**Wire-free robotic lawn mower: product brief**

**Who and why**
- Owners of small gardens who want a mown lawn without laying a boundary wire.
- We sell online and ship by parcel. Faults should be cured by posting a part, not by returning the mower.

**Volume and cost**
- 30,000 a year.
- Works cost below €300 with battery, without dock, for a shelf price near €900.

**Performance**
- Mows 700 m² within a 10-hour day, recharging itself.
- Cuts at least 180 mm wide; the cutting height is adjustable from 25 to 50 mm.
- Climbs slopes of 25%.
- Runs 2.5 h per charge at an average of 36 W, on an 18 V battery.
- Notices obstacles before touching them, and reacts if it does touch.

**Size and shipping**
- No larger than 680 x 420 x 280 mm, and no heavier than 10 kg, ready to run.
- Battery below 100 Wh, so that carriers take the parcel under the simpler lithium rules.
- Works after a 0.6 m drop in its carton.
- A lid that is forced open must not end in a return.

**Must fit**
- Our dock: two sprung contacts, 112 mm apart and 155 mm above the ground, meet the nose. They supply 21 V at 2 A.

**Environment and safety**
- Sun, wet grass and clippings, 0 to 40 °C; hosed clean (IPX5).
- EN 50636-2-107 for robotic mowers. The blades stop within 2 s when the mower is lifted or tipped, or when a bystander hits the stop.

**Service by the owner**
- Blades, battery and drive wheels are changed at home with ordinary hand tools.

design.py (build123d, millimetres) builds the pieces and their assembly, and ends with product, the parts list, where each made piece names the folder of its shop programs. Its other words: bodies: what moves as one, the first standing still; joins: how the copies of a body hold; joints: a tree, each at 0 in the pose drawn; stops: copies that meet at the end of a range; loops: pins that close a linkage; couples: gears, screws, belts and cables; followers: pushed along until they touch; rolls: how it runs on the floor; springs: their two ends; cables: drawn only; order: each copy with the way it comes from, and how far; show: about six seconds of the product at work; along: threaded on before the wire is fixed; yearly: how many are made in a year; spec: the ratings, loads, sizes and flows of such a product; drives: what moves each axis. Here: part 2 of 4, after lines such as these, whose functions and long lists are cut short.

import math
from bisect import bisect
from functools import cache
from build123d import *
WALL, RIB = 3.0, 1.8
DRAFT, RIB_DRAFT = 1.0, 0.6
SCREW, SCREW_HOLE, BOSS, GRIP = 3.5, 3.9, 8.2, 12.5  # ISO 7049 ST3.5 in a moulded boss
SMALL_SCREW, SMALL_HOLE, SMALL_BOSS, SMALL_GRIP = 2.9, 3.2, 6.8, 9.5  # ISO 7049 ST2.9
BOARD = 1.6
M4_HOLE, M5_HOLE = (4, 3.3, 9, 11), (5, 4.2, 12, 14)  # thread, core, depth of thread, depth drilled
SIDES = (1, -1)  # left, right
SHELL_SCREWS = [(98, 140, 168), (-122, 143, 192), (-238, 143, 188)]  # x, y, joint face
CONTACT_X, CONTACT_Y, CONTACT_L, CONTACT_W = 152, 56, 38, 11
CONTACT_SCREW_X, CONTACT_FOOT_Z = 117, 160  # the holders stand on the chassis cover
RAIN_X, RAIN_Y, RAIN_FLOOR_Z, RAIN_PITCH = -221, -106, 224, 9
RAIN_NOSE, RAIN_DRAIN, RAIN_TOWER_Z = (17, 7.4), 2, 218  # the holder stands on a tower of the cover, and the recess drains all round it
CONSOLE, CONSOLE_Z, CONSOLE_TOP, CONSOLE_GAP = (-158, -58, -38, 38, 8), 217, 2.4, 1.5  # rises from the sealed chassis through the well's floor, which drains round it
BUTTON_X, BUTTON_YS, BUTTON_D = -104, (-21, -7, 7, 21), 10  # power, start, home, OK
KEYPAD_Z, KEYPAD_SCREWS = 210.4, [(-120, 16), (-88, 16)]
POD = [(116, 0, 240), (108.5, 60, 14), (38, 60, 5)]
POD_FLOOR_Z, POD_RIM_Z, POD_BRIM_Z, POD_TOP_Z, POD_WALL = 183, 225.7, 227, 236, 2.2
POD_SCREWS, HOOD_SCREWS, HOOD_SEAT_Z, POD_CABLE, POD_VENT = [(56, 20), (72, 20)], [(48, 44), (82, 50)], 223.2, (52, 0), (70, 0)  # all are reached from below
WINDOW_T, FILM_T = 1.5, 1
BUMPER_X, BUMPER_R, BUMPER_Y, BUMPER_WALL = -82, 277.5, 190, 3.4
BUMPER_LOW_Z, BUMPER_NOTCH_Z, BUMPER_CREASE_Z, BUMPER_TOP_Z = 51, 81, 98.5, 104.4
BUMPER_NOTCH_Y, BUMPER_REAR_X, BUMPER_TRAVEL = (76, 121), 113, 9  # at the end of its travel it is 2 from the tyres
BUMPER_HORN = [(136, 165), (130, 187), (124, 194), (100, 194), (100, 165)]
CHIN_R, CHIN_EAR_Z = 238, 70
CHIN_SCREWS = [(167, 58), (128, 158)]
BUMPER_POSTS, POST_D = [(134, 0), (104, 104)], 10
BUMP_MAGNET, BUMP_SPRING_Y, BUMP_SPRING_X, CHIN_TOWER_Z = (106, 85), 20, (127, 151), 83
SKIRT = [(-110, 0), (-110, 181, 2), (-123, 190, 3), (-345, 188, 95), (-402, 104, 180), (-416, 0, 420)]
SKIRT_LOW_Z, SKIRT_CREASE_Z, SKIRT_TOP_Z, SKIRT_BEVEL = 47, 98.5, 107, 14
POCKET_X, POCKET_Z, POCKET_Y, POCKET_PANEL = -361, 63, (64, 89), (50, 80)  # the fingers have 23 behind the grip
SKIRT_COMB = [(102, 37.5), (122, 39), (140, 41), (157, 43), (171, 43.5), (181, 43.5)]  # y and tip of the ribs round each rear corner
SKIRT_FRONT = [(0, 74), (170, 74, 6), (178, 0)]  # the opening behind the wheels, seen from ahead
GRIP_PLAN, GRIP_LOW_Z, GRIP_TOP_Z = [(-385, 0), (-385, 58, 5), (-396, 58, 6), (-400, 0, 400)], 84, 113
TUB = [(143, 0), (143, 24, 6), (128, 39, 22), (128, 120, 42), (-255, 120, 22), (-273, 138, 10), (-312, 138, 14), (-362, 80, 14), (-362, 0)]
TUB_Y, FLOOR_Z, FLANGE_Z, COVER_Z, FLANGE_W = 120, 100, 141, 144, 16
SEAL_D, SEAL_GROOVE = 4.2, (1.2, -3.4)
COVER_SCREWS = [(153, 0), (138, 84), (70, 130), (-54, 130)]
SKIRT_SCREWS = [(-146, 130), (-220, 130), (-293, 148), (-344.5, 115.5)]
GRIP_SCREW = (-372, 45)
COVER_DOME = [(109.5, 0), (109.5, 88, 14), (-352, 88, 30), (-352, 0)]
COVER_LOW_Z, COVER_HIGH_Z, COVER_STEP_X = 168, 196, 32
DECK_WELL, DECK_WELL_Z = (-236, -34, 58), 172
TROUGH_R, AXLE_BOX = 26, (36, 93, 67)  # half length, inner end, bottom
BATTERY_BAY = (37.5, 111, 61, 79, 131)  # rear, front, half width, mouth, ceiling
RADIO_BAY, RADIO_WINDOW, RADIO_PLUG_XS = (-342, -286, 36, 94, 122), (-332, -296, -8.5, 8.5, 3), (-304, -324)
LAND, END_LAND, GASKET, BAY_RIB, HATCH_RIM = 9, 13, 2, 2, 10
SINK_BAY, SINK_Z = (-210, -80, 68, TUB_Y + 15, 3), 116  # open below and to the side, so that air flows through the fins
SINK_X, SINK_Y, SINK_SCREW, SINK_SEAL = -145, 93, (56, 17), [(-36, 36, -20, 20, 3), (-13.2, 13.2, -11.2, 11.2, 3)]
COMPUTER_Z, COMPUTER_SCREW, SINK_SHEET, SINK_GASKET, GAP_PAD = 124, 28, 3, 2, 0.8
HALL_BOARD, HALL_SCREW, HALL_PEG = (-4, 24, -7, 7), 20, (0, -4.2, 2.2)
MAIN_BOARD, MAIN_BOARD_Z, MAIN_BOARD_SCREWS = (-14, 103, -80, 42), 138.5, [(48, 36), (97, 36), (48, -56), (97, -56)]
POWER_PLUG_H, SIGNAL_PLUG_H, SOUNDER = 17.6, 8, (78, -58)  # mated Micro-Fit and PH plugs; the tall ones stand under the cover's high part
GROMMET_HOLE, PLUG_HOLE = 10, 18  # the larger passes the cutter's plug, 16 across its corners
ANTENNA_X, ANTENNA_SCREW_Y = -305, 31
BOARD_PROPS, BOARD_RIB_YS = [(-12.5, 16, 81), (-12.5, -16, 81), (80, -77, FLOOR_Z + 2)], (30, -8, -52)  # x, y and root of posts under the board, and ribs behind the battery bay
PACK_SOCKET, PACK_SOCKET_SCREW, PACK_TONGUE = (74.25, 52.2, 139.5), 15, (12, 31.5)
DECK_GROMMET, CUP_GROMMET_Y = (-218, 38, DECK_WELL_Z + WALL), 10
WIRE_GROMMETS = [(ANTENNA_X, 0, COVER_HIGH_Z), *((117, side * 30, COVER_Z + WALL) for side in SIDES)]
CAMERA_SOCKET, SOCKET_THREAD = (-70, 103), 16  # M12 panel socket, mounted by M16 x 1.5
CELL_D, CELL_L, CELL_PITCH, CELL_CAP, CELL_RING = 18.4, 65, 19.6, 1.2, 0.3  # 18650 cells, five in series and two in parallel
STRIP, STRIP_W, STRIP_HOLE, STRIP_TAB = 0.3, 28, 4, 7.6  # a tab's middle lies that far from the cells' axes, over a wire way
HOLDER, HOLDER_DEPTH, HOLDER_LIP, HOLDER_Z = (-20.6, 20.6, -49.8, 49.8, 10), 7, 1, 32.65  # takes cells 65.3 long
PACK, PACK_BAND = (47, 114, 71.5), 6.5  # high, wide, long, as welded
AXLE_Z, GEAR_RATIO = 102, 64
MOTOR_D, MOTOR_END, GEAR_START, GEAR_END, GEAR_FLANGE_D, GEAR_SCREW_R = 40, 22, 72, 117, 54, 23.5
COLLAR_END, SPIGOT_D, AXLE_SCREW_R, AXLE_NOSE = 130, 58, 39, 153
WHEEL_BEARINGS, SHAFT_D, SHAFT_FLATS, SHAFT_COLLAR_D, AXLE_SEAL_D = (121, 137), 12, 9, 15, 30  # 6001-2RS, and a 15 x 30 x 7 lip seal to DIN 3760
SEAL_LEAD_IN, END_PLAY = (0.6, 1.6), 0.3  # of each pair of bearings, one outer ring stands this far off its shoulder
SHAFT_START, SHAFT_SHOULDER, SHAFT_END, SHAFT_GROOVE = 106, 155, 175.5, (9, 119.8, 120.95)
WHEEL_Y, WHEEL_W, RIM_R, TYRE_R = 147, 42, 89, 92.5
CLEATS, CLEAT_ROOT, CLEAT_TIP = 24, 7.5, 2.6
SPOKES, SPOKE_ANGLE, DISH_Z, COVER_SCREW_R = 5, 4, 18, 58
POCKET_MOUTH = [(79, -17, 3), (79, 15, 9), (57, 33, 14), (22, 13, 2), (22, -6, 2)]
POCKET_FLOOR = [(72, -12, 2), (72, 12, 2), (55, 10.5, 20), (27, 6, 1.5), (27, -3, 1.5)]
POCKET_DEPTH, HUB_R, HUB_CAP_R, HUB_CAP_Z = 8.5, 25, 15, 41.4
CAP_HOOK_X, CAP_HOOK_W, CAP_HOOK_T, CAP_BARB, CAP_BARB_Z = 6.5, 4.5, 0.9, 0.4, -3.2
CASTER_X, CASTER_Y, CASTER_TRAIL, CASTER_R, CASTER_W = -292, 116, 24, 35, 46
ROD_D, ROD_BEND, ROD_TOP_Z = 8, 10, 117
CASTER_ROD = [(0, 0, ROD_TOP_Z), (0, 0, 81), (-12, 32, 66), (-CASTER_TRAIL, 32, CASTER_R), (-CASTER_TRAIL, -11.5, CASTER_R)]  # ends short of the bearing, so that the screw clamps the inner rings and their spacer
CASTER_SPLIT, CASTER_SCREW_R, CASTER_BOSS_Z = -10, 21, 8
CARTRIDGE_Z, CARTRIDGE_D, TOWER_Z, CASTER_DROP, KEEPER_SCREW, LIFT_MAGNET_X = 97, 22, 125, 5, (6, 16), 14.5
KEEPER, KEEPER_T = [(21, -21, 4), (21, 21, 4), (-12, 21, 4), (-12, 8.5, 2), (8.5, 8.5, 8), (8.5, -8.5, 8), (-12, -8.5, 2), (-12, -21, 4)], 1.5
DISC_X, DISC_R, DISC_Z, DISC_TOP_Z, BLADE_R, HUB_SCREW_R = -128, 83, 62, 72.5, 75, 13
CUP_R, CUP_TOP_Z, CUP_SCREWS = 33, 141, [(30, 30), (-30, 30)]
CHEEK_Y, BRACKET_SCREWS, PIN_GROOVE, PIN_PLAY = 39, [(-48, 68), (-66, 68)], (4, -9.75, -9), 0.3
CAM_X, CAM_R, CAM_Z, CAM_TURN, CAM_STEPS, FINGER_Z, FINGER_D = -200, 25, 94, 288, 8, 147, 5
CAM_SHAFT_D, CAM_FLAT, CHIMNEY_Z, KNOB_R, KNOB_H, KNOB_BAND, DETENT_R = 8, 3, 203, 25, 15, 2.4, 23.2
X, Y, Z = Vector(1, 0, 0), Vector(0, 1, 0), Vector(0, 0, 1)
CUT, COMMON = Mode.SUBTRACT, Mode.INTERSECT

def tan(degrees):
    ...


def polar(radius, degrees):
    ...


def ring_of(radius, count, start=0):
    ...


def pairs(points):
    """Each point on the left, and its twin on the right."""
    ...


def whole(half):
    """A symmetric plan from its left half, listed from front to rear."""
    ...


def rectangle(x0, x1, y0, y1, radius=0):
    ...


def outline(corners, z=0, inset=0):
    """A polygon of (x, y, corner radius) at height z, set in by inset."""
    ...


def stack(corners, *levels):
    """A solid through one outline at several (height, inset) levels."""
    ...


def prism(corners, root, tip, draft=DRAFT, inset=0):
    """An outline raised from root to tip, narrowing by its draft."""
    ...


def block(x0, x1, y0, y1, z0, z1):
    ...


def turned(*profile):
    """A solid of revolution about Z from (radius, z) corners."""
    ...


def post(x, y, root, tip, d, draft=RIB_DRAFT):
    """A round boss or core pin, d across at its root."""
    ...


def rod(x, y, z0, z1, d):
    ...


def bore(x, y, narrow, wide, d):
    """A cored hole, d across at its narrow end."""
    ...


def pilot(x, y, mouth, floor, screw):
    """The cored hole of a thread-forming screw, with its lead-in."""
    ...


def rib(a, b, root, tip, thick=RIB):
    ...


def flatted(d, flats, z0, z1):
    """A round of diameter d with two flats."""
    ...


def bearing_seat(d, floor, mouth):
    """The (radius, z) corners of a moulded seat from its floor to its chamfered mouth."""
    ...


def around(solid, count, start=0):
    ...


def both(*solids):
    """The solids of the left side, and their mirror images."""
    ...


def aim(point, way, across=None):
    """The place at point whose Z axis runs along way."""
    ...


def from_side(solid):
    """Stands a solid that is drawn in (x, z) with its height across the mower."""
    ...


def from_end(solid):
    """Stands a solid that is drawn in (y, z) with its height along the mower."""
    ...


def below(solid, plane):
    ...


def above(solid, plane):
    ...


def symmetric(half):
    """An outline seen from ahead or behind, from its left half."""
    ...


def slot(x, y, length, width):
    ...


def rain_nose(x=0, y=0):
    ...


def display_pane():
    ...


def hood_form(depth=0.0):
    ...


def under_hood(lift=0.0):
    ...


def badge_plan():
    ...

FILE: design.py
def make_pod_hood():
    with BuildPart() as hood:
        add(hood_form())
        add([hood_form(2.3), under_hood()], mode=CUT)
        add((stack(whole(POD), (POD_BRIM_Z, -0.6), (POD_TOP_Z - 1, -0.8)) - stack(whole(POD), (POD_BRIM_Z - 1, 1.9), (POD_TOP_Z, 2.1))) & hood_form(1))  # the land that presses the gasket
        add([post(x, y, POD_TOP_Z - 2, POD_BRIM_Z, 7.6) + post(x, y, POD_BRIM_Z, POD_RIM_Z, 5.1) for x, y in pairs(HOOD_SCREWS)])  # their tips set its squeeze
        add([pilot(x, y, POD_RIM_Z, POD_TOP_Z - 2.5, SMALL_SCREW) for x, y in pairs(HOOD_SCREWS)], mode=CUT)
        add(prism(badge_plan(), POD_TOP_Z - 0.7, POD_TOP_Z + 1, 0), mode=CUT)
    return hood.part


def make_pod_badge():
    with BuildPart() as badge:
        add(prism(badge_plan(), 0, FILM_T, 0, 0.2))
    return badge.part


# ---------------------------------------------------------------- bumper and skirt
def swept_round(*profile):
    """A (radius, z) section swept along the bumper's arc."""
    return Pos(BUMPER_X, 0) * Rot(Z=-60) * Solid.revolve(Face(Wire.make_polygon([(r, 0, z) for r, z in profile])), 120, Axis.Z)


def bumper_ends(inset, low=BUMPER_LOW_Z - 10):
    plan = [(260, 0), (260, BUMPER_Y), (BUMPER_REAR_X, BUMPER_Y, 4), (BUMPER_REAR_X, 160, 3), (135, 125), (135, 0)]
    return prism(whole(plan), low, BUMPER_TOP_Z + 5, DRAFT, inset - 0.3)


def bumper_form(depth=0.0):
    """The arc, and a horn that stands out at each corner."""
    r, top, crease = BUMPER_R - depth, BUMPER_TOP_Z - depth * 0.8, BUMPER_CREASE_Z - depth * 0.4
    horn = stack(BUMPER_HORN, (40, depth - 1), (crease + 2, depth), (top, depth + 3))
    return swept_round((254 - depth * 4, 40), (r + 1, 40), (r, crease), (r - 5, top), (254 - depth * 4, top)).fuse(*both(horn)).clean()


def under_bumper(lift=0.0):
    edge = [(0, BUMPER_NOTCH_Z), (BUMPER_NOTCH_Y[0], BUMPER_NOTCH_Z, 8), (BUMPER_NOTCH_Y[1], BUMPER_LOW_Z, 12), (BUMPER_Y - 12, BUMPER_LOW_Z, 10), (BUMPER_Y + 2, BUMPER_LOW_Z + 9), (260, BUMPER_LOW_Z + 9), (260, 0)]
    return from_end(prism(symmetric(edge), 50, 260, 0, -lift))


def bumper_room(depth):
    return bumper_form(depth) & block(50, 260, -BUMPER_Y + depth, BUMPER_Y - depth, 30, 120) & prism(rectangle(50, 260, -BUMPER_Y, BUMPER_Y), 30, 120, DRAFT, depth - 0.5)


def make_bumper():
    recess = [(BUMPER_NOTCH_Y[0] + 2, BUMPER_TOP_Z + 2), (BUMPER_NOTCH_Y[1] + 3, BUMPER_LOW_Z + 11, 10), (BUMPER_Y - 17, BUMPER_LOW_Z + 11, 5), (BUMPER_Y - 16, BUMPER_TOP_Z + 2)]
    with BuildPart() as bumper:
        add(bumper_form() & bumper_ends(0))
        add([bumper_room(BUMPER_WALL), under_bumper()], mode=CUT)
        add(both(from_end(prism(recess, 100, 220, 0)) - swept_round((200, 40), (BUMPER_R - 0.4, 40), (BUMPER_R - 1.6, 110), (200, 110))), mode=CUT)
        add([post(x, y, BUMPER_TOP_Z - 1, CHIN_TOWER_Z, BOSS) for x, y in pairs(CHIN_SCREWS)])
        add([pilot(x, y, CHIN_TOWER_Z, BUMPER_TOP_Z - 2.5, SCREW) for x, y in pairs(CHIN_SCREWS)], mode=CUT)
    return bumper.part


def under_chin_rim(lift=0.0):
    return swept_round((150, 20), (330, 20), (330, BUMPER_NOTCH_Z + 2 + lift), (BUMPER_R - 8, BUMPER_NOTCH_Z + 2 + lift), (CHIN_R + 6, CHIN_EAR_Z + lift), (150, CHIN_EAR_Z + lift))


def chin_form(depth=0.0):
    """A tray whose middle rises toward the nose, so that grass passes under it."""
    low, r = BUMPER_LOW_Z + 1 + depth, BUMPER_R - BUMPER_WALL - 0.3 - depth
    tray = swept_round((CHIN_R + 1 + depth, low), (r - 0.6, low), (r, 90), (CHIN_R + depth, 90))
    ramp = swept_round((CHIN_R + 6 - depth * 0.4, low - 1), (320, low - 1), (320, BUMPER_NOTCH_Z + depth * 1.4), (BUMPER_R - 2, BUMPER_NOTCH_Z + depth * 1.4))
    ends = stack(rectangle(BUMPER_REAR_X, 260, -BUMPER_Y, BUMPER_Y), (low - 1, BUMPER_WALL + depth + 1.5), (95, BUMPER_WALL + depth + 0.8))
    return (tray & ends) - (ramp & under_bumper(depth - 0.2))


def make_chin():
    under_ear = CHIN_EAR_Z - WALL
    ears = [whole([(158, 0), (158, 27), (123.5, 27, 3), (123.5, 0)]), *([(x, side * y, r) for x, y, r in ((141, 88, 0), (118, 134, 0), (92, 118, 8), (92, 79, 6), (122, 79, 6))] for side in SIDES)]
    room = chin_form(WALL)
    with BuildPart() as chin:
        add(chin_form())
        add([prism(ear, under_ear, CHIN_EAR_Z + 2, 0) for ear in ears])
        add(room, mode=CUT)
        add(under_chin_rim(), mode=COMMON)
        add([post(x, y, 40, CHIN_TOWER_Z, 13.4) & chin_form(1) for x, y in pairs(CHIN_SCREWS)])
        parts = [post(x, y, CHIN_EAR_Z, FLOOR_Z - 2, 10) for x, y in pairs([BUMP_MAGNET])]
        for y in (BUMP_SPRING_Y, -BUMP_SPRING_Y):  # a trough for each spring
            parts += [rib((BUMP_SPRING_X[0] + 7, y + side * 5.6), (BUMP_SPRING_X[1] + 2, y + side * 5.6), CHIN_EAR_Z, CHIN_EAR_Z + 8) for side in SIDES]
            parts += [prism(rectangle(BUMP_SPRING_X[1], BUMP_SPRING_X[1] + WALL, y - 6.6, y + 6.6), CHIN_EAR_Z, CHIN_EAR_Z + 9, RIB_DRAFT, -0.03)]
        add(parts)
        holes = [post(x, y, 40, CHIN_TOWER_Z - WALL, 9) + rod(x, y, 70, 90, SCREW_HOLE) for x, y in pairs(CHIN_SCREWS)]
        holes += [prism(slot(x + BUMPER_TRAVEL / 2, y, POST_D + BUMPER_TRAVEL + 0.1, POST_D + 0.8), 60, 75, 0) for x, y in pairs(BUMPER_POSTS)]
        holes += [rod(x, y, FLOOR_Z - 5, FLOOR_Z, 5.9) + post(x, y, under_ear - 1, FLOOR_Z - 7, 5.6) for x, y in pairs([BUMP_MAGNET])]
        add(holes, mode=CUT)
        add([Pos(BUMPER_X, 0) * Rot(Z=7.5 * k) * rib((CHIN_R + 1.5, 0), (CHIN_R + 6, 0), BUMPER_LOW_Z + 2.5, BUMPER_LOW_Z - 1) for k in (-2.5, -1.5, -0.5, 0.5, 1.5, 2.5)])
    return chin.part


def grip_pocket(depth=0.0):
    mouth = [(0, POCKET_Z), (POCKET_Y[0], POCKET_Z, 9), (POCKET_Y[1] + 7, SKIRT_TOP_Z + 10)]
    lean = stack(rectangle(-460, POCKET_X, -150, 150), (POCKET_Z - 10, 0.7 - depth), (SKIRT_TOP_Z + 20, -0.5 - depth))
    return from_end(prism(symmetric(mouth), -450, -350, 0, -depth)) & lean


def skirt_form(depth=0.0):
    return stack(whole(SKIRT), (25, depth - 0.8), (SKIRT_CREASE_Z - depth * 0.6, depth + 0.5), (SKIRT_TOP_Z - depth, SKIRT_BEVEL + depth * 0.3)) - grip_pocket(depth)


def under_skirt(lift=0.0):
    edge = [(0, SKIRT_LOW_Z), (62, SKIRT_LOW_Z, 6), (78, SKIRT_LOW_Z - 7, 10), (130, SKIRT_LOW_Z - 4, 100), (160, SKIRT_LOW_Z, 30), (260, SKIRT_LOW_Z), (260, 0)]
    return from_end(prism(symmetric(edge), -480, -260, 0, -lift)).fuse(block(-260, -60, -260, 260, 0, SKIRT_LOW_Z + lift), from_end(prism(symmetric(SKIRT_FRONT), -125, -60, 0, -lift)))


def tub_opening():
    """The pocket's back wall runs on under the tub."""
    return stack(whole(TUB), (30, -3), (110, -1.5)) - block(-400, POCKET_X + 20, -200, 200, 0, FLOOR_Z - 1.5)


def comb_rib(y, tip):
    """Stands inside the rear corner, square to the wall, and ends in a tooth below it."""
    edge = outline(whole(SKIRT))
    point = min((p for p, _ in Solid.extrude(Face(edge), Z).find_intersection_points(Axis((0, y, 0.5), X))), key=lambda p: p.X)
    inward = Z.cross(edge.tangent_at(edge.param_at_point(point - Z * 0.5)))
    return rib(*(tuple(point + inward * depth)[:2] for depth in (1, 7)), SKIRT_TOP_Z, tip, 2.8) & skirt_form(0.6)


def make_skirt():
    with BuildPart() as skirt:
        add(skirt_form())
        add([skirt_form(WALL), under_skirt()], mode=CUT)
        ribs = [rib((x, side * 160), (x, side * 189), SKIRT_TOP_Z, SKIRT_LOW_Z + 20, 2.6) & skirt_form(1) for x in (-160, -205, -250) for side in SIDES]
        add([below(r, Plane((0, side * 186, SKIRT_LOW_Z + 21), z_dir=(0, -side, -1.2))) for r, side in zip(ribs, SIDES * 3)])
        add(both(*(comb_rib(y, tip) for y, tip in SKIRT_COMB)))
        add(from_end(prism(symmetric([(0, POCKET_PANEL[1]), (POCKET_PANEL[0], POCKET_PANEL[1], 5), (POCKET_PANEL[0] + 1, POCKET_Z - 1)]), POCKET_X - 4, POCKET_X + 1, 0)) - Pos(-0.8, 0, -2) * grip_pocket())
        add(tub_opening(), mode=CUT)
        add([rod(x, y, 95, 110, SCREW_HOLE) for x, y in pairs(SKIRT_SCREWS)], mode=CUT)
        add([rod(x, y, 95, 110, 9) for x, y, _ in pairs(SHELL_SCREWS[1:])], mode=CUT)  # the driver's way to the shell's screws
    return skirt.part


def make_grip():
    """The bar that the fingers hook under, in the skirt's pocket."""
    plan, (sx, sy) = whole(GRIP_PLAN), GRIP_SCREW
    with BuildPart() as grip:
        add(stack(plan, (GRIP_LOW_Z, 3), (GRIP_LOW_Z + 3, 0.6), (GRIP_TOP_Z, 0)))
        add(prism(rectangle(GRIP_PLAN[0][0] - 2, sx + 6, -52, 52, 1.5), GRIP_TOP_Z - 3, GRIP_TOP_Z, 0))
        add(stack(plan, (GRIP_LOW_Z + WALL, 4.2), (GRIP_LOW_Z + 4.2, 3), (GRIP_TOP_Z + 1, WALL - 0.2)), mode=CUT)
        add([rod(sx, side * sy, 100, 120, SCREW_HOLE) for side in SIDES], mode=CUT)
    return grip.part


# ---------------------------------------------------------------- chassis
def tub_wall(depth, low):
    """The tub's drafted outline from low up through its flange."""
    return stack(whole(TUB), (low, depth + (FLANGE_Z - low) * tan(DRAFT)), (FLANGE_Z + depth * 2, depth - depth * 2 * tan(DRAFT)))


def bay_plan(bay, land=False):
    x0, x1, half = bay[:3]
    return rectangle(x0 - LAND, x1 + LAND, -half - END_LAND, half + END_LAND, 9) if land else rectangle(x0, x1, -half, half, 2)


def bay_screws(bay):
    return pairs([(x, bay[2] + END_LAND / 2) for x in (bay[0] + 1, bay[1] - 1)])


def tub_form(depth=0.0):
    """Floor, drive trough, axle boxes and the collars of the two hatches."""
    floor, (box_x, box_y, box_z), r = FLOOR_Z + depth, AXLE_BOX, TROUGH_R - depth
    trough = from_side(prism([(-r - 0.2, 110), (-r + 0.3, AXLE_Z - r, r - 1), (r - 0.3, AXLE_Z - r, r - 1), (r + 0.2, 110)], -100, 100, 0))
    boxes = [prism(rectangle(-box_x, box_x, box_y, 150, 6), 110, box_z + depth, DRAFT, depth - 0.4) & tub_wall(depth, 60)]
    collars = [prism(bay_plan(bay, True), 110, bay[3] + depth, DRAFT, depth - 0.5) for bay in (BATTERY_BAY, RADIO_BAY)]
    return tub_wall(depth, floor).fuse(trough, *both(*boxes), *collars)

def tower_plan(clearance=0.0):
    """The pocket in which a caster's cartridge slides, about its stem."""
    r = CARTRIDGE_D / 2 + clearance
    return [(-r, r, r - 0.5), (r * 0.8, r, 6), (LIFT_MAGNET_X + 5 + clearance, 4 + clearance, 3), (LIFT_MAGNET_X + 5 + clearance, -4 - clearance, 3), (r * 0.8, -r, 6), (-r, -r, r - 0.5)]


def keeper_screws():
    return pairs([KEEPER_SCREW])


def hall_places():
    """Each Hall board's sensor, the height of its underside, and the way to its screw."""
    lift = [(CASTER_X + LIFT_MAGNET_X, side * CASTER_Y, TOWER_Z + WALL + 1.4, -side * 90) for side in SIDES]
    return [*((BUMP_MAGNET[0], side * BUMP_MAGNET[1], FLOOR_Z + WALL + 2, 180) for side in SIDES), *lift]


def hall_screw(x, y, z, turn):
    dx, dy = polar(HALL_SCREW, turn)
    return x + dx, y + dy, z


def pack_socket_screws():
    return [(PACK_SOCKET[0] + side * PACK_SOCKET_SCREW, PACK_SOCKET[1]) for side in SIDES]


def sink_screws():
    return [(SINK_X + i * SINK_SCREW[0], SINK_Y + j * SINK_SCREW[1]) for i in SIDES for j in SIDES]


def tub_pockets(depth=0.0):
    """What opens downward: deck well, battery and radio bays, the heat sink's bay and the caster towers."""
    x0, x1, half = DECK_WELL
    pockets = [prism(rectangle(x0, x1, -half, half, 10), FLOOR_Z + depth - 1, DECK_WELL_Z + depth, DRAFT, -depth)]
    pockets += [prism(bay_plan(bay), bay[3] + depth - 1, bay[4] - WALL + depth, RIB_DRAFT, -depth) for bay in (BATTERY_BAY, RADIO_BAY)]
    sink = prism(rectangle(*SINK_BAY), FLOOR_Z + depth - 1, SINK_Z + depth, DRAFT, -depth)
    pockets += [sink & tub_wall(1, FLOOR_Z) if depth else sink]
    low, narrower = CARTRIDGE_Z - CASTER_DROP, lambda z: (z - CARTRIDGE_Z + CASTER_DROP) * tan(RIB_DRAFT) - depth
    levels = [(low, narrower(FLOOR_Z + 9)), (FLOOR_Z + 1, narrower(FLOOR_Z + 1))] if depth else [(low - 1, narrower(low - 1))]
    return pockets + [Pos(CASTER_X, side * CASTER_Y) * stack(tower_plan(0.35), *levels, (TOWER_Z + depth, narrower(TOWER_Z + depth))) for side in SIDES]


def spigot_bore():
    return post(0, 0, COLLAR_END, TUB_Y - 8, SPIGOT_D + 0.7)


def make_tub():
    plan, floor, well = whole(TUB), FLOOR_Z + WALL, DECK_WELL_Z + WALL
    with BuildPart() as tub:
        add(tub_form())
        add(stack(plan, (FLANGE_Z - WALL, 1), (FLANGE_Z - WALL + 0.4, -FLANGE_W), (FLANGE_Z, -FLANGE_W)))
        add(both(prism(rectangle(GRIP_PLAN[0][0] - 8, GRIP_SCREW[0], GRIP_SCREW[1] - 5, GRIP_SCREW[1] + 5, 2), FLANGE_Z, FLANGE_Z - WALL)))
        add(prism(plan, FLANGE_Z, COVER_Z, DRAFT, SEAL_GROOVE[1] - RIB))
        add(tub_form(WALL), mode=CUT)
        add(prism(plan, COVER_Z, FLANGE_Z + 0.1, 0, SEAL_GROOVE[1]) - prism(plan, COVER_Z + 1, FLANGE_Z, 0, SEAL_GROOVE[0]), mode=CUT)
        add(tub_pockets(WALL))
        add(tub_pockets(), mode=CUT)

        # Bosses along the flange, for cover, skirt and grip
        edge = [(*p, FLANGE_Z - 12) for p in pairs(COVER_SCREWS)] + [(*p, SKIRT_TOP_Z) for p in pairs(SKIRT_SCREWS)] + [(*p, GRIP_TOP_Z) for p in pairs([GRIP_SCREW])]
        bosses = [post(x, y, FLANGE_Z - 1, z, BOSS) for x, y, z in edge] + [post(x, y, FLANGE_Z - 1, COVER_Z, BOSS) for x, y, _ in edge]
        holes = [pilot(x, y, COVER_Z, (COVER_Z + z) / 2 + 1 if z < FLANGE_Z - 12 else z + 2.2, SCREW) for x, y, z in edge]
        holes += [pilot(x, y, z, (COVER_Z + z) / 2 - 1, SCREW) for x, y, z in edge if z < FLANGE_Z - 12]
        bosses += [rib((TUB[-1][0] + 1.5, y), (GRIP_PLAN[0][0] - 7, y), FLANGE_Z - 1, GRIP_TOP_Z, 2.8) for _, y in pairs([GRIP_SCREW])]  # the grip lifts the mower by these
        # Blind bosses that are screwed from below: hatches, link bracket, heat sink, caster keepers
        hatches = [(x, y, bay[3]) for bay in (BATTERY_BAY, RADIO_BAY) for x, y in bay_screws(bay)]
        blind = [(x, y, FLOOR_Z) for x, y in pairs(BRACKET_SCREWS)] + [(x, y, SINK_Z) for x, y in sink_screws()]
        bosses += [rib((x, y - 5.2), (x, y + 5.2), z + 1, z + GRIP + 1.5, 7.2) for x, y, z in hatches] + [post(x, y, z + 1, z + GRIP + 1.5, BOSS) for x, y, z in blind]
        holes += [pilot(x, y, z, z + GRIP - 0.7, SCREW) for x, y, z in hatches + blind]
        for x, y in ((CASTER_X + dx, side * CASTER_Y + dy) for dx, dy in keeper_screws() for side in SIDES):
            bosses += [post(x, y, FLOOR_Z + 1, CARTRIDGE_Z - CASTER_DROP, SMALL_BOSS), post(x, y, FLOOR_Z + 1, floor + 1, SMALL_BOSS)]
            holes += [pilot(x, y, CARTRIDGE_Z - CASTER_DROP, FLOOR_Z + 1.5, SMALL_SCREW)]
        bosses += [rib((bay[0] - 1, y), (bay[1] + 1, y), bay[4] - 1, bay[4] - WALL - BAY_RIB) for bay in (BATTERY_BAY, RADIO_BAY) for y in (bay[2] - 25, 25 - bay[2])]
        bosses += both(*(rib((x, PACK[1] / 2 + 0.1), (x, BATTERY_BAY[2] + 1), BATTERY_BAY[4] - 1, BATTERY_BAY[3] + 12, 2.4) for x in (BATTERY_BAY[0] + 14, BATTERY_BAY[1] - 14)))
        # Bosses for the boards
        inside = [(x, y, BATTERY_BAY[4], MAIN_BOARD_Z) for x, y in MAIN_BOARD_SCREWS] + [(SINK_X + side * COMPUTER_SCREW, SINK_Y, SINK_Z + WALL, COMPUTER_Z + 3) for side in SIDES]
        inside += [(x, y, BATTERY_BAY[4], PACK_SOCKET[2]) for x, y in pack_socket_screws()]
        bosses += [post(x, y, root - 1, top, SMALL_BOSS) for x, y, root, top in inside] + [rib((x, y - 4), (x, y + 4), root, MAIN_BOARD_Z, 3) for x, y, root in BOARD_PROPS]
        bosses += [rib((TROUGH_R - 2.5, y), (BATTERY_BAY[0] - 1, y), BATTERY_BAY[3] + 2, MAIN_BOARD_Z, 2.8) & tub_form(1) for y in BOARD_RIB_YS]
        holes += [Pos(*PACK_SOCKET[:2]) * prism(rectangle(-9.4, 9.4, -3.9, 3.9, 0.5), BATTERY_BAY[4] - WALL - 1, BATTERY_BAY[4] + 1, 0)]
        holes += [pilot(x, y, top, root - 0.8, SMALL_SCREW) for x, y, root, top in inside]
        for place in hall_places():
            x, y, z = hall_screw(*place)
            root = min(z - SMALL_GRIP, floor) - 1.5
            bosses += [post(x, y, FLOOR_Z + 1, z, SMALL_BOSS + 0.8), post(x, y, FLOOR_Z + 1, min(root, FLOOR_Z), SMALL_BOSS + 0.8)]
            bosses += [Pos(*place[:3]) * Rot(Z=place[3]) * (rib((0, -6), (0, 3), -3, 0, 3) + post(*HALL_PEG[:2], 0, BOARD + 0.6, HALL_PEG[2] - 0.1))]
            holes += [pilot(x, y, z, z - SMALL_GRIP + 0.5, SMALL_SCREW)] + [post(x, y, FLOOR_Z - 1, z - SMALL_GRIP - 1.5, 4)] * (z > floor + 15)
        # Posts on which the bumper slides, and the seats of its springs
        for x, y in pairs(BUMPER_POSTS):
            bosses += [post(x, y, FLOOR_Z + 1, CHIN_EAR_Z - WALL - 0.5, POST_D + 0.6), rib((x, y - 8), (x, y + 8), FLOOR_Z + 1, CHIN_EAR_Z + 0.3, 2.4)]
            bosses += [above(rib((x - 16, y), (x, y), FLOOR_Z + 1, CHIN_EAR_Z + 0.3, 3), Plane((x - 4, y, CHIN_EAR_Z + 0.3), z_dir=(3, 0, 1)))]
            holes += [pilot(x, y, CHIN_EAR_Z - WALL - 0.5, CHIN_EAR_Z + 11, 4.2), post(x, y, floor + 1, CHIN_EAR_Z + 13, 5.6)]
        for y in (BUMP_SPRING_Y, -BUMP_SPRING_Y):
            bosses += [prism(rectangle(BUMP_SPRING_X[0] - 3.2, BUMP_SPRING_X[0] + 0.2, y - 4.4, y + 4.4), FLOOR_Z + 1, CHIN_EAR_Z + 0.8, RIB_DRAFT), rib((BUMP_SPRING_X[0] - 1, y), (140, y), FLOOR_Z + 1, CHIN_EAR_Z + 9.5, 2.2)]
        # The chimney that takes the cam's shaft through the sealed room
        bosses += [post(CAM_X, 0, well - 1, COVER_HIGH_Z - WALL - 1.6, 21.4), post(CAM_X, 0, COVER_HIGH_Z - 6, COVER_HIGH_Z - 1.3, 16.8), post(CAM_X, 0, COVER_HIGH_Z - 6, CHIMNEY_Z, 14.4)]
        holes += [post(CAM_X, 0, DECK_WELL_Z - 1, COVER_HIGH_Z - 2 * WALL - 1.6, 16.2), bore(CAM_X, 0, CHIMNEY_Z, COVER_HIGH_Z - 8, CAM_SHAFT_D + 0.2)]
        # Collars and bosses of the drive units
        collar = [post(0, 0, TUB_Y - 2.5, COLLAR_END, SPIGOT_D + 8.6, DRAFT), *(post(x, y, TUB_Y - 2.5, COLLAR_END, BOSS + 0.4, DRAFT) for x, y in ring_of(AXLE_SCREW_R, 4, 45))]
        seat = [spigot_bore(), rod(0, 0, COLLAR_END - 2.8, COLLAR_END + 1, SPIGOT_D + 3.2), *(pilot(x, y, COLLAR_END, TUB_Y - 1.2, SCREW) for x, y in ring_of(AXLE_SCREW_R, 4, 45))]
        add(bosses + [axle(side) * solid for solid in collar for side in SIDES])
        holes += [rod(*DECK_GROMMET[:2], well - 4, well + 1, PLUG_HOLE), prism(rectangle(SINK_X - 17, SINK_X + 17, SINK_Y - 14, SINK_Y + 14, 4), SINK_Z - 1, SINK_Z + 4, 0)]
        holes += [prism(rectangle(*RADIO_WINDOW), RADIO_BAY[4] - 4, RADIO_BAY[4] + 1, 0)]  # the radio's plugs and their slack pass here; its hatch is the seal
        add(holes + [axle(side) * solid for solid in seat for side in SIDES], mode=CUT)
    return tub.part


def axle(side, out=0):
    return aim((0, side * out, AXLE_Z), (0, side, 0))


def cover_form(depth=0.0):
    """Two domes, the keypad's console and the rain sensor's tower."""
    low, high = whole(COVER_DOME), whole([(COVER_STEP_X, 0), (COVER_STEP_X, 82, 12), (-346, 82, 24), (-346, 0)])
    console = prism(rectangle(*CONSOLE), CONSOLE_Z - depth * CONSOLE_TOP / WALL, COVER_HIGH_Z - depth - 1, -DRAFT, depth)
    tower = prism(rain_nose(RAIN_X, RAIN_Y), RAIN_TOWER_Z - depth * 0.8, COVER_Z + 1 - depth, -DRAFT, depth * 0.8 - 4)
    return [prism(low, COVER_Z + 1 - depth, COVER_LOW_Z - depth, 2, depth).fuse(prism(high, COVER_LOW_Z - depth - 1, COVER_HIGH_Z - depth, 2, depth), console), tower]


def make_cover():
    """Carries keypad, stop switches, rain sensor and charging blades, so that no lead but the camera's goes to the shell."""
    top, ceiling, foot = COVER_Z + WALL, CONSOLE_Z - CONSOLE_TOP, CONTACT_FOOT_Z - WALL
    with BuildPart() as cover:
        add(prism(whole(TUB), COVER_Z, top, 0, -FLANGE_W))
        add([*cover_form(), *(post(x, y, COVER_Z, z, 13) for x, y, z in pairs(SHELL_SCREWS))])
        add([prism(rectangle(x - 9, x + 9, y - 14, y + 14, 5), COVER_Z, top, 0) for x, y in pairs([(x, y - 9) for x, y, _ in SHELL_SCREWS])])
        add([*cover_form(WALL), *(post(x, y, COVER_Z - 1, z - WALL, 8.6) + rod(x, y, z - 4, z + 1, SCREW_HOLE) for x, y, z in pairs(SHELL_SCREWS))], mode=CUT)
        seats = [(x, y, top, foot) for x, y in pairs([(CONTACT_SCREW_X, CONTACT_Y)])] + [(ANTENNA_X, side * ANTENNA_SCREW_Y, COVER_HIGH_Z, COVER_HIGH_Z + 11) for side in SIDES]
        bosses = [post(x, y, root - 1, seat, BOSS) for x, y, root, seat in seats] + [post(CAM_X, 0, COVER_HIGH_Z - 1, COVER_HIGH_Z + 4, 22.6)]
        bosses += both(*(rib((CONTACT_SCREW_X - 4, y), (CONTACT_SCREW_X + 9, y), top - 1, CONTACT_FOOT_Z, 2.2) for y in (CONTACT_Y - 8.1, CONTACT_Y + 8.1)))  # keep the holders from turning
        bosses += [post(x, y, ceiling + 1, tip, SMALL_BOSS) for x, y in pairs(KEYPAD_SCREWS) for tip in (KEYPAD_Z + BOARD, CONSOLE_Z + 5)]
        add(bosses)
        holes = [pilot(x, y, seat, root - 0.8, SCREW) for x, y, root, seat in seats] + [rod(x, y, z - 4, z + 1, GROMMET_HOLE) for x, y, z in WIRE_GROMMETS]
        holes += [rod(x, y, COVER_Z - 1, top + 1, SCREW_HOLE) for x, y in flange_screws()] + [rod(*CAMERA_SOCKET, COVER_Z - 1, top + 1, SOCKET_THREAD + 0.3), rod(*SOUNDER, COVER_LOW_Z - 4, COVER_LOW_Z + 1, 5)]
        holes += [pilot(x, y, KEYPAD_Z + BOARD, CONSOLE_Z + 3.5, SMALL_SCREW) for x, y in pairs(KEYPAD_SCREWS)] + [rod(BUTTON_X, y, ceiling - 1, CONSOLE_Z + 1, BUTTON_D + 0.4) for y in BUTTON_YS]
        holes += [prism(display_pane(), ceiling - 1, CONSOLE_Z + 1, 0, 2), prism(display_pane(), CONSOLE_Z - FILM_T, CONSOLE_Z + 1, 0), prism(rain_nose(RAIN_X, RAIN_Y), RAIN_TOWER_Z - 3, RAIN_TOWER_Z + 1, 0, -0.1)]
        holes += [Pos(CAM_X, 0, COVER_HIGH_Z) * turned((0, -WALL), (9.4, -WALL), (8.75, -1.8), (8.7, 1.6), (7.4, 1.6), (7.4, 5), (0, 5))]  # squeezes the chimney's O-ring radially
        add(holes, mode=CUT)
    return cover.part


def flange_screws():
    return pairs([*COVER_SCREWS, *SKIRT_SCREWS, GRIP_SCREW])


def make_cover_seal():
    path = outline(whole(TUB), SEAL_D / 2, sum(SEAL_GROOVE) / 2)
    with BuildPart() as seal:
        sweep(Face(Wire.make_circle(SEAL_D / 2, Plane(path @ 0, z_dir=path % 0))), path)
    return seal.part


def hatch_top(bay):
    return min(bay[3] + HATCH_RIM, FLOOR_Z - 1)


def hatch(bay, dimples=()):
    """A tray whose rim goes round the bay's collar and keeps it flat; its four bosses set the gasket's squeeze."""
    plan, low, top = bay_plan(bay, True), bay[3] - GASKET - WALL, hatch_top(bay)
    with BuildPart() as tray:
        add(prism(plan, top, low, DRAFT, -2.8))
        add(prism(plan, top + 1, bay[3] - GASKET, DRAFT, -0.7), mode=CUT)
        add(prism(rectangle(bay[0] + 2, bay[1] - 2, -bay[2] + 2, bay[2] - 2, 8), low - 1, low + 0.5, 0), mode=CUT)
        add([rod(x, y, bay[3] - GASKET, bay[3], 7) for x, y in bay_screws(bay)])
        add([bore(x, y, low, bay[3], SCREW_HOLE) for x, y in bay_screws(bay)] + [rod(x, y, low, low + 1.5, 3) for x, y in dimples], mode=CUT)
    return tray.part


def gasket_plan(bay):
    """Fills the hatch's tray, and is notched for its screws."""
    (x0, x1, half), edge = bay[:3], 0.2
    corner = lambda x, way: [(x + way * (LAND - edge), half + 2.4, 1.5), (x - way * 5.2, half + 2.4, 3), (x - way * 5.2, half + END_LAND - edge, 1.5)]
    return whole([*corner(x1, 1), *reversed(corner(x0, -1))])


def gasket_window(bay):
    """Leaves a margin on which the bay's load rests."""
    return rectangle(bay[0] + 4, bay[1] - 4, 4 - bay[2], bay[2] - 4, 4)


def hatch_gasket(bay):
    with BuildPart() as foam:
        add(prism(gasket_plan(bay), 0, GASKET + 1, 0))
        add(prism(gasket_window(bay), 0, GASKET + 1, 0), mode=CUT)
    return foam.part


def make_battery_hatch():
    return hatch(BATTERY_BAY, pairs([(x, BATTERY_BAY[2] - 12) for x in (BATTERY_BAY[0] + 12, BATTERY_BAY[1] - 12)]))


def make_radio_hatch():
    return hatch(RADIO_BAY)


def make_battery_gasket():
    return hatch_gasket(BATTERY_BAY)


def make_radio_gasket():
    return hatch_gasket(RADIO_BAY)


def sink_plan():
    return rectangle(-SINK_SCREW[0] - 6, SINK_SCREW[0] + 6, -SINK_SCREW[1] - 6, SINK_SCREW[1] + 6, 3)


def make_heat_sink():
    """Its base lies under z = 0, its fins hang in the open air, and its pad reaches up to the computer."""
    with BuildPart() as sink:
        add(prism(sink_plan(), 0, -3, 2))
        add(prism(rectangle(-13, 13, -11, 11, 3), 0, COMPUTER_Z - GAP_PAD - SINK_Z + SINK_GASKET, 3))
        add([post(x - SINK_X, y - SINK_Y, 0, SINK_GASKET, 8, 3) for x, y in sink_screws()])
        add([prism(rectangle(8 * k - 1.6, 8 * k + 1.6, -22, 22, 1.2), -2, -19.8, 2) for k in range(-6, 7) if abs(k) > 1])
        add(prism(rectangle(-9.5, 9.5, -7.5, 7.5, 2), -4, COMPUTER_Z - GAP_PAD - SINK_Z - 1, 4), mode=CUT)
        add([post(x - SINK_X, y - SINK_Y, -3.5, SINK_GASKET + 0.2, SCREW_HOLE + 0.6, 3) for x, y in sink_screws()], mode=CUT)
    return sink.part


def make_sink_gasket():
    with BuildPart() as gasket:
        add(prism(rectangle(*SINK_SEAL[0]), 0, SINK_SHEET, 0))
        add(prism(rectangle(*SINK_SEAL[1]), 0, SINK_SHEET, 0), mode=CUT)
    return gasket.part


# ---------------------------------------------------------------- battery pack: Z along the cells, X upward
def cell_places():
    return [(row * CELL_PITCH / 2, (column - 2) * CELL_PITCH) for column in range(5) for row in SIDES]


def make_pack_half():
    """One of two equal cups; its ribs hold a cell holder in its middle, and the protection board in a side room."""
    high, wide, long = PACK
    plan = rectangle(-high / 2, high / 2, -wide / 2, wide / 2, 3)
    with BuildPart() as half:
        add(stack(plan, (0, 0.1), (PACK_BAND, 0), (long / 2, 0.35)))
        add(prism(plan, -1, long / 2 - 2, RIB_DRAFT, 1.7), mode=CUT)
        add([rib((-high / 2 + 1, side * (HOLDER[3] + 0.9)), (high / 2 - 1, side * (HOLDER[3] + 0.9)), long / 2 - 1, long / 2 - 14, 1.6) for side in SIDES])
        add([rib((way * (HOLDER[1] + 0.05), side * CELL_PITCH), (way * (high / 2 - 1), side * CELL_PITCH), long / 2 - 1, long / 2 - 12, 1.4) for side in SIDES for way in SIDES])
        add([prism(rectangle(high / 2 - 3, high / 2 + 1, side * (PACK_SOCKET[1] - 1.3), side * (PACK_SOCKET[1] + 1.3)), -1, PACK_TONGUE[0] / 2 + 0.3, 2) for side in SIDES], mode=CUT)  # for the board's tongue
    return half.part


def make_cell_holder():
    """Keeps the ten cells 1.2 apart; z = 0 is under the lips that their ends meet. The holes between them are the wire ways."""
    gaps, way = [(k - 1.5) * CELL_PITCH for k in range(4)], CELL_PITCH / 2 + STRIP_TAB
    with BuildPart() as holder:
        add(prism(rectangle(*HOLDER), -STRIP, -HOLDER_DEPTH, RIB_DRAFT))
        add([prism(rectangle(math.copysign(STRIP_W / 2 + 0.6, x), math.copysign(HOLDER[1] - 0.3, x), y - 3, y + 3), -STRIP, HOLDER_LIP, 0) for x, y in cell_places()])
        add([bore(x, y, 0, -HOLDER_DEPTH, CELL_D + 0.1) for x, y in cell_places()] + [bore(0, y, 0, -HOLDER_DEPTH, 6.8) for y in gaps], mode=CUT)
        add([bore(x, y, 0, -HOLDER_DEPTH, 4) for x, y in (*((side * way, y) for side in SIDES for y in gaps), *pairs([(0, 2 * CELL_PITCH + STRIP_TAB)]))], mode=CUT)
    return holder.part


def strip_plan(columns):
    """Its solder tab lies beside the cells: above a bridge, at the end of a pole."""
    x, y = STRIP_W / 2, columns * CELL_PITCH / 2 - 3.5
    if columns == 2:
        tip = CELL_PITCH / 2 + STRIP_TAB + 2
        return whole([(tip, 2.5, 1), (x, 2.5, 0.5), (x, y, 3), (-x, y, 3)])
    return [(x, y, 3), (3, y, 0.5), (3, STRIP_TAB + 2, 1), (-3, STRIP_TAB + 2, 1), (-3, y, 0.5), (-x, y, 3), (-x, -y, 3), (x, -y, 3)]


def cell_strip(columns):
    """A strip that is spot-welded across the ends of one or two pairs of cells."""
    with BuildPart() as strip:
        add(prism(strip_plan(columns), 0, STRIP, 0))
        Hole(STRIP_HOLE / 2)
    return strip.part


def make_bridge_strip():
    return cell_strip(2)


def make_end_strip():
    return cell_strip(1)


# ---------------------------------------------------------------- drive, along Z from the middle of the axle
def make_axle_housing():
    inner, outer = WHEEL_BEARINGS
    seal_seat = [(AXLE_SEAL_D / 2 + 0.3, AXLE_NOSE), (AXLE_SEAL_D / 2, AXLE_NOSE - 0.8), (AXLE_SEAL_D / 2 - 0.1, outer + 8 + END_PLAY)]  # the seal's size at its mouth, and tighter within
    with BuildPart() as housing:
        add(turned((16.8, inner), (16.9, COLLAR_END), (26.2, COLLAR_END), (26.35, GEAR_END), (28.4, GEAR_END), (SPIGOT_D / 2 - 0.13, GEAR_END + 1.5), (SPIGOT_D / 2, COLLAR_END), (33, COLLAR_END), (33, COLLAR_END + 3),
                   (17.2, COLLAR_END + 3), (16.8, AXLE_NOSE), *seal_seat, *reversed(bearing_seat(28, outer, outer + 8 + END_PLAY)), (13.1, outer), (13, inner + 8 + END_PLAY), *bearing_seat(28, inner + 8 + END_PLAY, inner)))
        add(around(prism([(30, -8), (AXLE_SCREW_R + 4.6, -4.6, 4.4), (AXLE_SCREW_R + 4.6, 4.6, 4.4), (30, 8)], COLLAR_END, COLLAR_END + 3, 0), 4, 45))
        add(around(prism([(GEAR_SCREW_R - 3.5, -3.5, 3.4), (27.4, -3.5), (27.4, 3.5), (GEAR_SCREW_R - 3.5, 3.5, 3.4)], COLLAR_END, GEAR_END, RIB_DRAFT), 4, 45))
        add(around(below(rib((15.5, 0), (32, 0), COLLAR_END + 3, COLLAR_END + 16), Plane((31, 0, COLLAR_END + 4), z_dir=(0.7, 0, 1))), 4))
        add([pilot(x, y, GEAR_END, COLLAR_END, SMALL_SCREW) for x, y in ring_of(GEAR_SCREW_R, 4, 45)] + [rod(x, y, 125, 135, SCREW_HOLE) for x, y in ring_of(AXLE_SCREW_R, 4, 45)], mode=CUT)
    return housing.part


def groove(r, root, z0, z1):
    return [(r, z0), (root / 2, z0), (root / 2, z1), (r, z1)]


def wheel_shaft_profile():
    r, (root, *walls) = SHAFT_D / 2 + 0.005, SHAFT_GROOVE
    return [(r - 0.6, SHAFT_START), (r, SHAFT_START + 0.6), *groove(r, root, *walls), (r, WHEEL_BEARINGS[1] + 8), (SHAFT_COLLAR_D / 2, WHEEL_BEARINGS[1] + 8),
            (SHAFT_COLLAR_D / 2, SHAFT_SHOULDER - SEAL_LEAD_IN[1]), (SHAFT_COLLAR_D / 2 - SEAL_LEAD_IN[0], SHAFT_SHOULDER), (r, SHAFT_SHOULDER), (r, SHAFT_END - 0.6), (r - 0.6, SHAFT_END)]


def tapped(x, y, mouth, way, d, core, thread, depth):
    """A tapped blind hole that ends in its drill's point."""
    return Pos(x, y) * turned((0, mouth - way), (d / 2, mouth - way), (d / 2, mouth + way * thread), (core / 2, mouth + way * thread), (core / 2, mouth + way * depth), (0, mouth + way * (depth + core * 0.3)))


def flats_off(flats, z0, z1, sides=SIDES):
    return [block(side * flats / 2, side * 12, -12, 12, z0, z1) for side in sides]


def make_wheel_shaft():
    with BuildPart() as shaft:
        add(turned((0, SHAFT_START), *wheel_shaft_profile(), (0, SHAFT_END)))
        add(flats_off(SHAFT_FLATS, SHAFT_START - 1, GEAR_END) + flats_off(SHAFT_FLATS, SHAFT_SHOULDER, SHAFT_END + 1), mode=CUT)
        add(tapped(0, 0, SHAFT_END, -1, *M5_HOLE), mode=CUT)
    return shaft.part


def make_drive_motor():
    with BuildPart() as motor:
        add(turned((0, MOTOR_END), (MOTOR_D / 2 - 1, MOTOR_END), (MOTOR_D / 2, MOTOR_END + 1), (MOTOR_D / 2, GEAR_START), (2.55, GEAR_START), (2.55, GEAR_START - 5), (10.5, GEAR_START - 5), (10.5, MOTOR_END + 9), (2.55, MOTOR_END + 9), (2.55, MOTOR_END + 3), (0, MOTOR_END + 3)))
    return motor.part


def make_drive_rotor():
    with BuildPart() as rotor:
        add(turned((0, MOTOR_END + 3.2), (2.5, MOTOR_END + 3.2), (2.5, MOTOR_END + 10), (10, MOTOR_END + 10), (10, GEAR_START - 6), (2.5, GEAR_START - 6), (2.5, GEAR_START + 1), (4, GEAR_START + 1), (4, GEAR_START + 9), (0, GEAR_START + 9)))
    return rotor.part


def make_gear_case():
    with BuildPart() as case:
        add(turned((16, GEAR_START), (MOTOR_D / 2, GEAR_START), (MOTOR_D / 2, GEAR_END - 3), (GEAR_FLANGE_D / 2, GEAR_END - 3), (GEAR_FLANGE_D / 2, GEAR_END), (10.05, GEAR_END), (10.05, GEAR_END - 9), (16, GEAR_END - 9)))
        with PolarLocations(GEAR_SCREW_R, 4, 45):
            add(rod(0, 0, GEAR_END - 4, GEAR_END + 1, SMALL_HOLE), mode=CUT)
    return case.part


def make_gear_carrier():
    """The three planet stages and their output, whose socket takes the wheel shaft."""
    stages = [p for k in range(3) for p in ((15.5, GEAR_START + 1 + 12 * k), (15.5, GEAR_START + 10 + 12 * k), (9, GEAR_START + 10 + 12 * k), (9, GEAR_START + 13 + 12 * k))][:-2]
    with BuildPart() as carrier:
        add(turned((0, GEAR_START + 9.5), (4.3, GEAR_START + 9.5), (4.3, GEAR_START + 1), *stages, (10, stages[-1][1]), (10, GEAR_END), (0, GEAR_END)))
        add(flatted(SHAFT_D + 0.08, SHAFT_FLATS + 0.06, SHAFT_START - 1, GEAR_END + 1), mode=CUT)
    return carrier.part


# ---------------------------------------------------------------- drive wheel, along Z from its inner face
def cover_screws():
    return ring_of(COVER_SCREW_R, SPOKES, 46)


def make_wheel():
    lobes = [(*polar(r, 46 + 72 * k + a), corner) for k in range(SPOKES) for r, a, corner in ((72, -14, 7), (72, 14, 7), (42, 36, 8))]
    hub = (SHAFT_SHOULDER - WHEEL_Y, SHAFT_END + 0.5 - WHEEL_Y)
    with BuildPart() as wheel:
        add(turned((0, 0), (RIM_R + 0.4, 0), (RIM_R, WHEEL_W - 0.5), (RIM_R - 0.5, WHEEL_W), (RIM_R - 2.5, WHEEL_W), (RIM_R - 2.95, WALL), (0, WALL)))
        add(prism(lobes, WALL, DISH_Z + WALL, 12, -WALL + 0.5))
        add(prism(lobes, -1, DISH_Z, 12, -0.2), mode=CUT)
        add(turned((0, hub[0]), (9.4, hub[0]), (9.6, DISH_Z + 1), (9.4, hub[1]), (0, hub[1])))
        add(around(above(rib((8.5, 0), (38, 0), DISH_Z + 1, hub[0]), Plane((9, 0, hub[0] + 2), z_dir=(-0.3, 0, 1))), SPOKES, 46))
        add([flatted(SHAFT_D + 0.12, SHAFT_FLATS + 0.1, 0, 40), *(rod(x, y, 10, 25, SMALL_HOLE) for x, y in cover_screws())], mode=CUT)
    return wheel.part


def make_tyre():
    """Two rows of cleats, the inner half a pitch behind the outer."""
    cleat = [(TYRE_R + 0.4, -CLEAT_ROOT / 2, 2.5), (AXLE_Z - 0.01, -CLEAT_TIP / 2, 0.8), (AXLE_Z - 0.01, CLEAT_TIP / 2, 0.8), (TYRE_R + 0.4, CLEAT_ROOT / 2, 2.5)]
    row = [(*tuple(Vector(x, y).rotate(Axis.Z, 360 * k / CLEATS - SPOKE_ANGLE))[:2], r) for k in range(CLEATS) for x, y, r in cleat]
    with BuildPart() as tyre:
        add(prism(row, WHEEL_W / 2, WHEEL_W - 1, RIB_DRAFT))
        add(Rot(Z=180 / CLEATS) * prism(row, WHEEL_W / 2, 1, RIB_DRAFT))
        add(turned((0, 0), (RIM_R + 0.4, 0), (RIM_R, WHEEL_W - 0.5), (0, WHEEL_W - 0.5)), mode=CUT)
    return tyre.part


def spoke_pocket(depth=0.0):
    return Solid.make_loft([outline(POCKET_FLOOR, WHEEL_W - 0.5 - POCKET_DEPTH - depth, -depth * 0.45), outline(POCKET_MOUTH, WHEEL_W - 0.4 - depth, -depth * 0.45)], ruled=True)

def make_wheel_cover():
    face, r, wall, floor = WHEEL_W - 0.5, RIM_R - 3.1, 2.2, WHEEL_W - 0.5 - POCKET_DEPTH
    ridge = Solid.make_loft([outline([(19, -14), (78, -21.5), (78, -18), (19, -6.6)], face - 0.3), outline([(19, -10.4), (75, -19.8), (75, -19), (19, -7.6)], face + 1)], ruled=True)
    hollow = turned((0, 20), (r + 1, 20), (r + 1, face - 5), (r - wall, face - 5), (r - wall - 0.1, face - 3), (r - 4.5, face - wall), (0, face - wall)).cut(*around(spoke_pocket(wall), SPOKES))
    with BuildPart() as cover:
        add([turned((0, face), (r - 1.2, face), (r - 0.1, face - 0.8), (r, face - 5), (r, 25), (0, 25)), *around(ridge, SPOKES)])
        add(around(spoke_pocket(), SPOKES), mode=CUT)
        add(around(prism([(31, 0), (68, -2.4), (68, 2.4), (31, 2.4)], floor + 0.2, floor - 0.8, 3), SPOKES), mode=CUT)
        add(turned((0, floor - 1), (HUB_R + 1.6, floor - 1), (HUB_R + 1.4, floor + 0.5), (HUB_R - 2, face - 0.8), (HUB_CAP_R + 2, HUB_CAP_Z + 1.5), (0, HUB_CAP_Z + 1.5)))
        add(hollow, mode=CUT)
        add(turned((0, 20), (HUB_R - 0.5, 20), (HUB_R - 0.8, floor), (HUB_R - 4.2, face - 2.7), (HUB_CAP_R - 1, face - 2.7), (HUB_CAP_R - 1, HUB_CAP_Z), (HUB_CAP_R + 0.2, HUB_CAP_Z), (HUB_CAP_R + 0.2, 50), (0, 50)), mode=CUT)
        add([post(x, y, face - 1, DISH_Z + WALL, SMALL_BOSS) for x, y in cover_screws()])
        add([pilot(x, y, DISH_Z + WALL, face - 2, SMALL_SCREW) for x, y in cover_screws()], mode=CUT)
    return cover.part


def make_hub_cap():
    """Four hooks snap under the ledge in the wheel cover; their barbs are ramped both ways, so that it comes off for the wheel's screw."""
    r, tip = HUB_CAP_R - 1.05, -5.6
    skirt = turned((r, 0), (r, -2.6), (r + CAP_BARB, CAP_BARB_Z), (r + CAP_BARB, CAP_BARB_Z - 0.3), (r - 0.2, tip), (r - CAP_HOOK_T + 0.06, tip), (r - CAP_HOOK_T, 0))
    with BuildPart() as cap:
        add(turned((0, 1.9), (HUB_CAP_R - 0.8, 1.6), (HUB_CAP_R, 1), (HUB_CAP_R, 0), (0, 0)))
        add(both(*(skirt & prism(rectangle(side * CAP_HOOK_X - CAP_HOOK_W / 2, side * CAP_HOOK_X + CAP_HOOK_W / 2, 0, HUB_CAP_R), 0, tip - 1) for side in SIDES)))
        add(block(-HUB_CAP_R - 1, -r, -2.5, 2.5, 0, 3), mode=CUT)  # for a screwdriver
    return cap.part


# ---------------------------------------------------------------- casters, about the stem
def make_caster_rod():
    path = Wire.make_polygon(CASTER_ROD, close=False)
    with BuildLine() as line:
        FilletPolyline(*CASTER_ROD, radius=ROD_BEND)
    with BuildPart() as bent:
        add(Solid.sweep(Face(Wire.make_circle(ROD_D / 2, Plane(path @ 0, z_dir=path % 0))), line.wire()))
        add([tapped(0, 0, ROD_TOP_Z, -1, *M4_HOLE), aim(CASTER_ROD[-1], -Y) * tapped(0, 0, 0, -1, *M5_HOLE)], mode=CUT)
    return bent.part


def tread(z0, way, depth):
    """Half a caster's section from the joint at z0: tread, round shoulder and side."""
    r, side = CASTER_R - depth, way * (CASTER_W / 2 - depth)
    return [(r, z0), (r - 0.3, side, 10 - depth), (0, side), (0, z0)]


def revolved(corners):
    return Solid.revolve(Face(Rot(X=90) * outline(corners)), 360, Axis.Z)


def make_caster_wheel():
    """Z along its axle, toward the rod."""
    side = CASTER_W / 2
    with BuildPart() as wheel:
        add(revolved(tread(CASTER_SPLIT, 1, 0)))
        add(revolved(tread(CASTER_SPLIT - 1, 1, 3.2)), mode=CUT)
        add(turned((0, -12), (10.4, -12), (10.8, 14), (14.5, 17), (15.5, side - 1), (0, side - 1)))
        add([post(x, y, side - 2, CASTER_BOSS_Z, SMALL_BOSS + 0.2) for x, y in ring_of(CASTER_SCREW_R, 3)])
        add(turned((0, -12), *reversed(bearing_seat(16, -7 + END_PLAY, -12)), (7, -7 + END_PLAY), (6.8, 12), *bearing_seat(16, 12, 17.4), (11.5, 18), (13, side + 1), (0, side + 1)), mode=CUT)
        add([pilot(x, y, CASTER_BOSS_Z, side - 3, SMALL_SCREW) for x, y in ring_of(CASTER_SCREW_R, 3)], mode=CUT)
        add(around(prism(rectangle(CASTER_R - 0.9, CASTER_R + 2, -0.9, 0.9), CASTER_SPLIT + 4, side, -RIB_DRAFT), 20), mode=CUT)
    return wheel.part


def make_caster_cap():
    side = -CASTER_W / 2
    with BuildPart() as cap:
        add(revolved(tread(CASTER_SPLIT, -1, 0)))
        add(revolved(tread(CASTER_SPLIT + 1, -1, 2.8)), mode=CUT)
        add([post(x, y, side + 1, CASTER_BOSS_Z, 11, DRAFT) for x, y in ring_of(CASTER_SCREW_R, 3)])
        add([post(x, y, side - 1, CASTER_BOSS_Z - 2.2, 7.2, DRAFT) + rod(x, y, 0, -side, SMALL_HOLE) for x, y in ring_of(CASTER_SCREW_R, 3)], mode=CUT)
        add([turned((r, side - 1), (r + 1.6, side - 1), (r + 1.2, side + 0.6), (r + 0.4, side + 0.6)) for r in (4.5, 12)], mode=CUT)
    return cap.part


def make_cartridge():
    """Holds a stem's two bearings, and drops with its magnet when the mower is lifted."""
    with BuildPart() as cartridge:
        add(stack(tower_plan(), (CARTRIDGE_Z, 0), (TOWER_Z, 0.28)))
        add(turned((0, CARTRIDGE_Z), *reversed(bearing_seat(16, CARTRIDGE_Z + 5, CARTRIDGE_Z)), (7, CARTRIDGE_Z + 5), (7.11, ROD_TOP_Z - 5), *bearing_seat(16, ROD_TOP_Z - 5, TOWER_Z), (0, TOWER_Z)), mode=CUT)
        add([bore(LIFT_MAGNET_X, 0, TOWER_Z - 3.2, TOWER_Z + 1, 6.06), prism(whole([(17.3, 0), (17.3, 2.8, 1.5), (7, 8.4, 0.8), (10.4, 0, 9)])[1:], CARTRIDGE_Z, TOWER_Z - 5.5, RIB_DRAFT)], mode=CUT)
    return cartridge.part


def make_keeper():
    with BuildPart() as keeper:
        add(prism(KEEPER, 0, KEEPER_T, 0))
        with Locations(*keeper_screws()):
            Hole(SMALL_HOLE / 2)
    return keeper.part


# ---------------------------------------------------------------- deck
def cup_screws():
    return [(DISC_X + x, y) for x, y in pairs(CUP_SCREWS)]
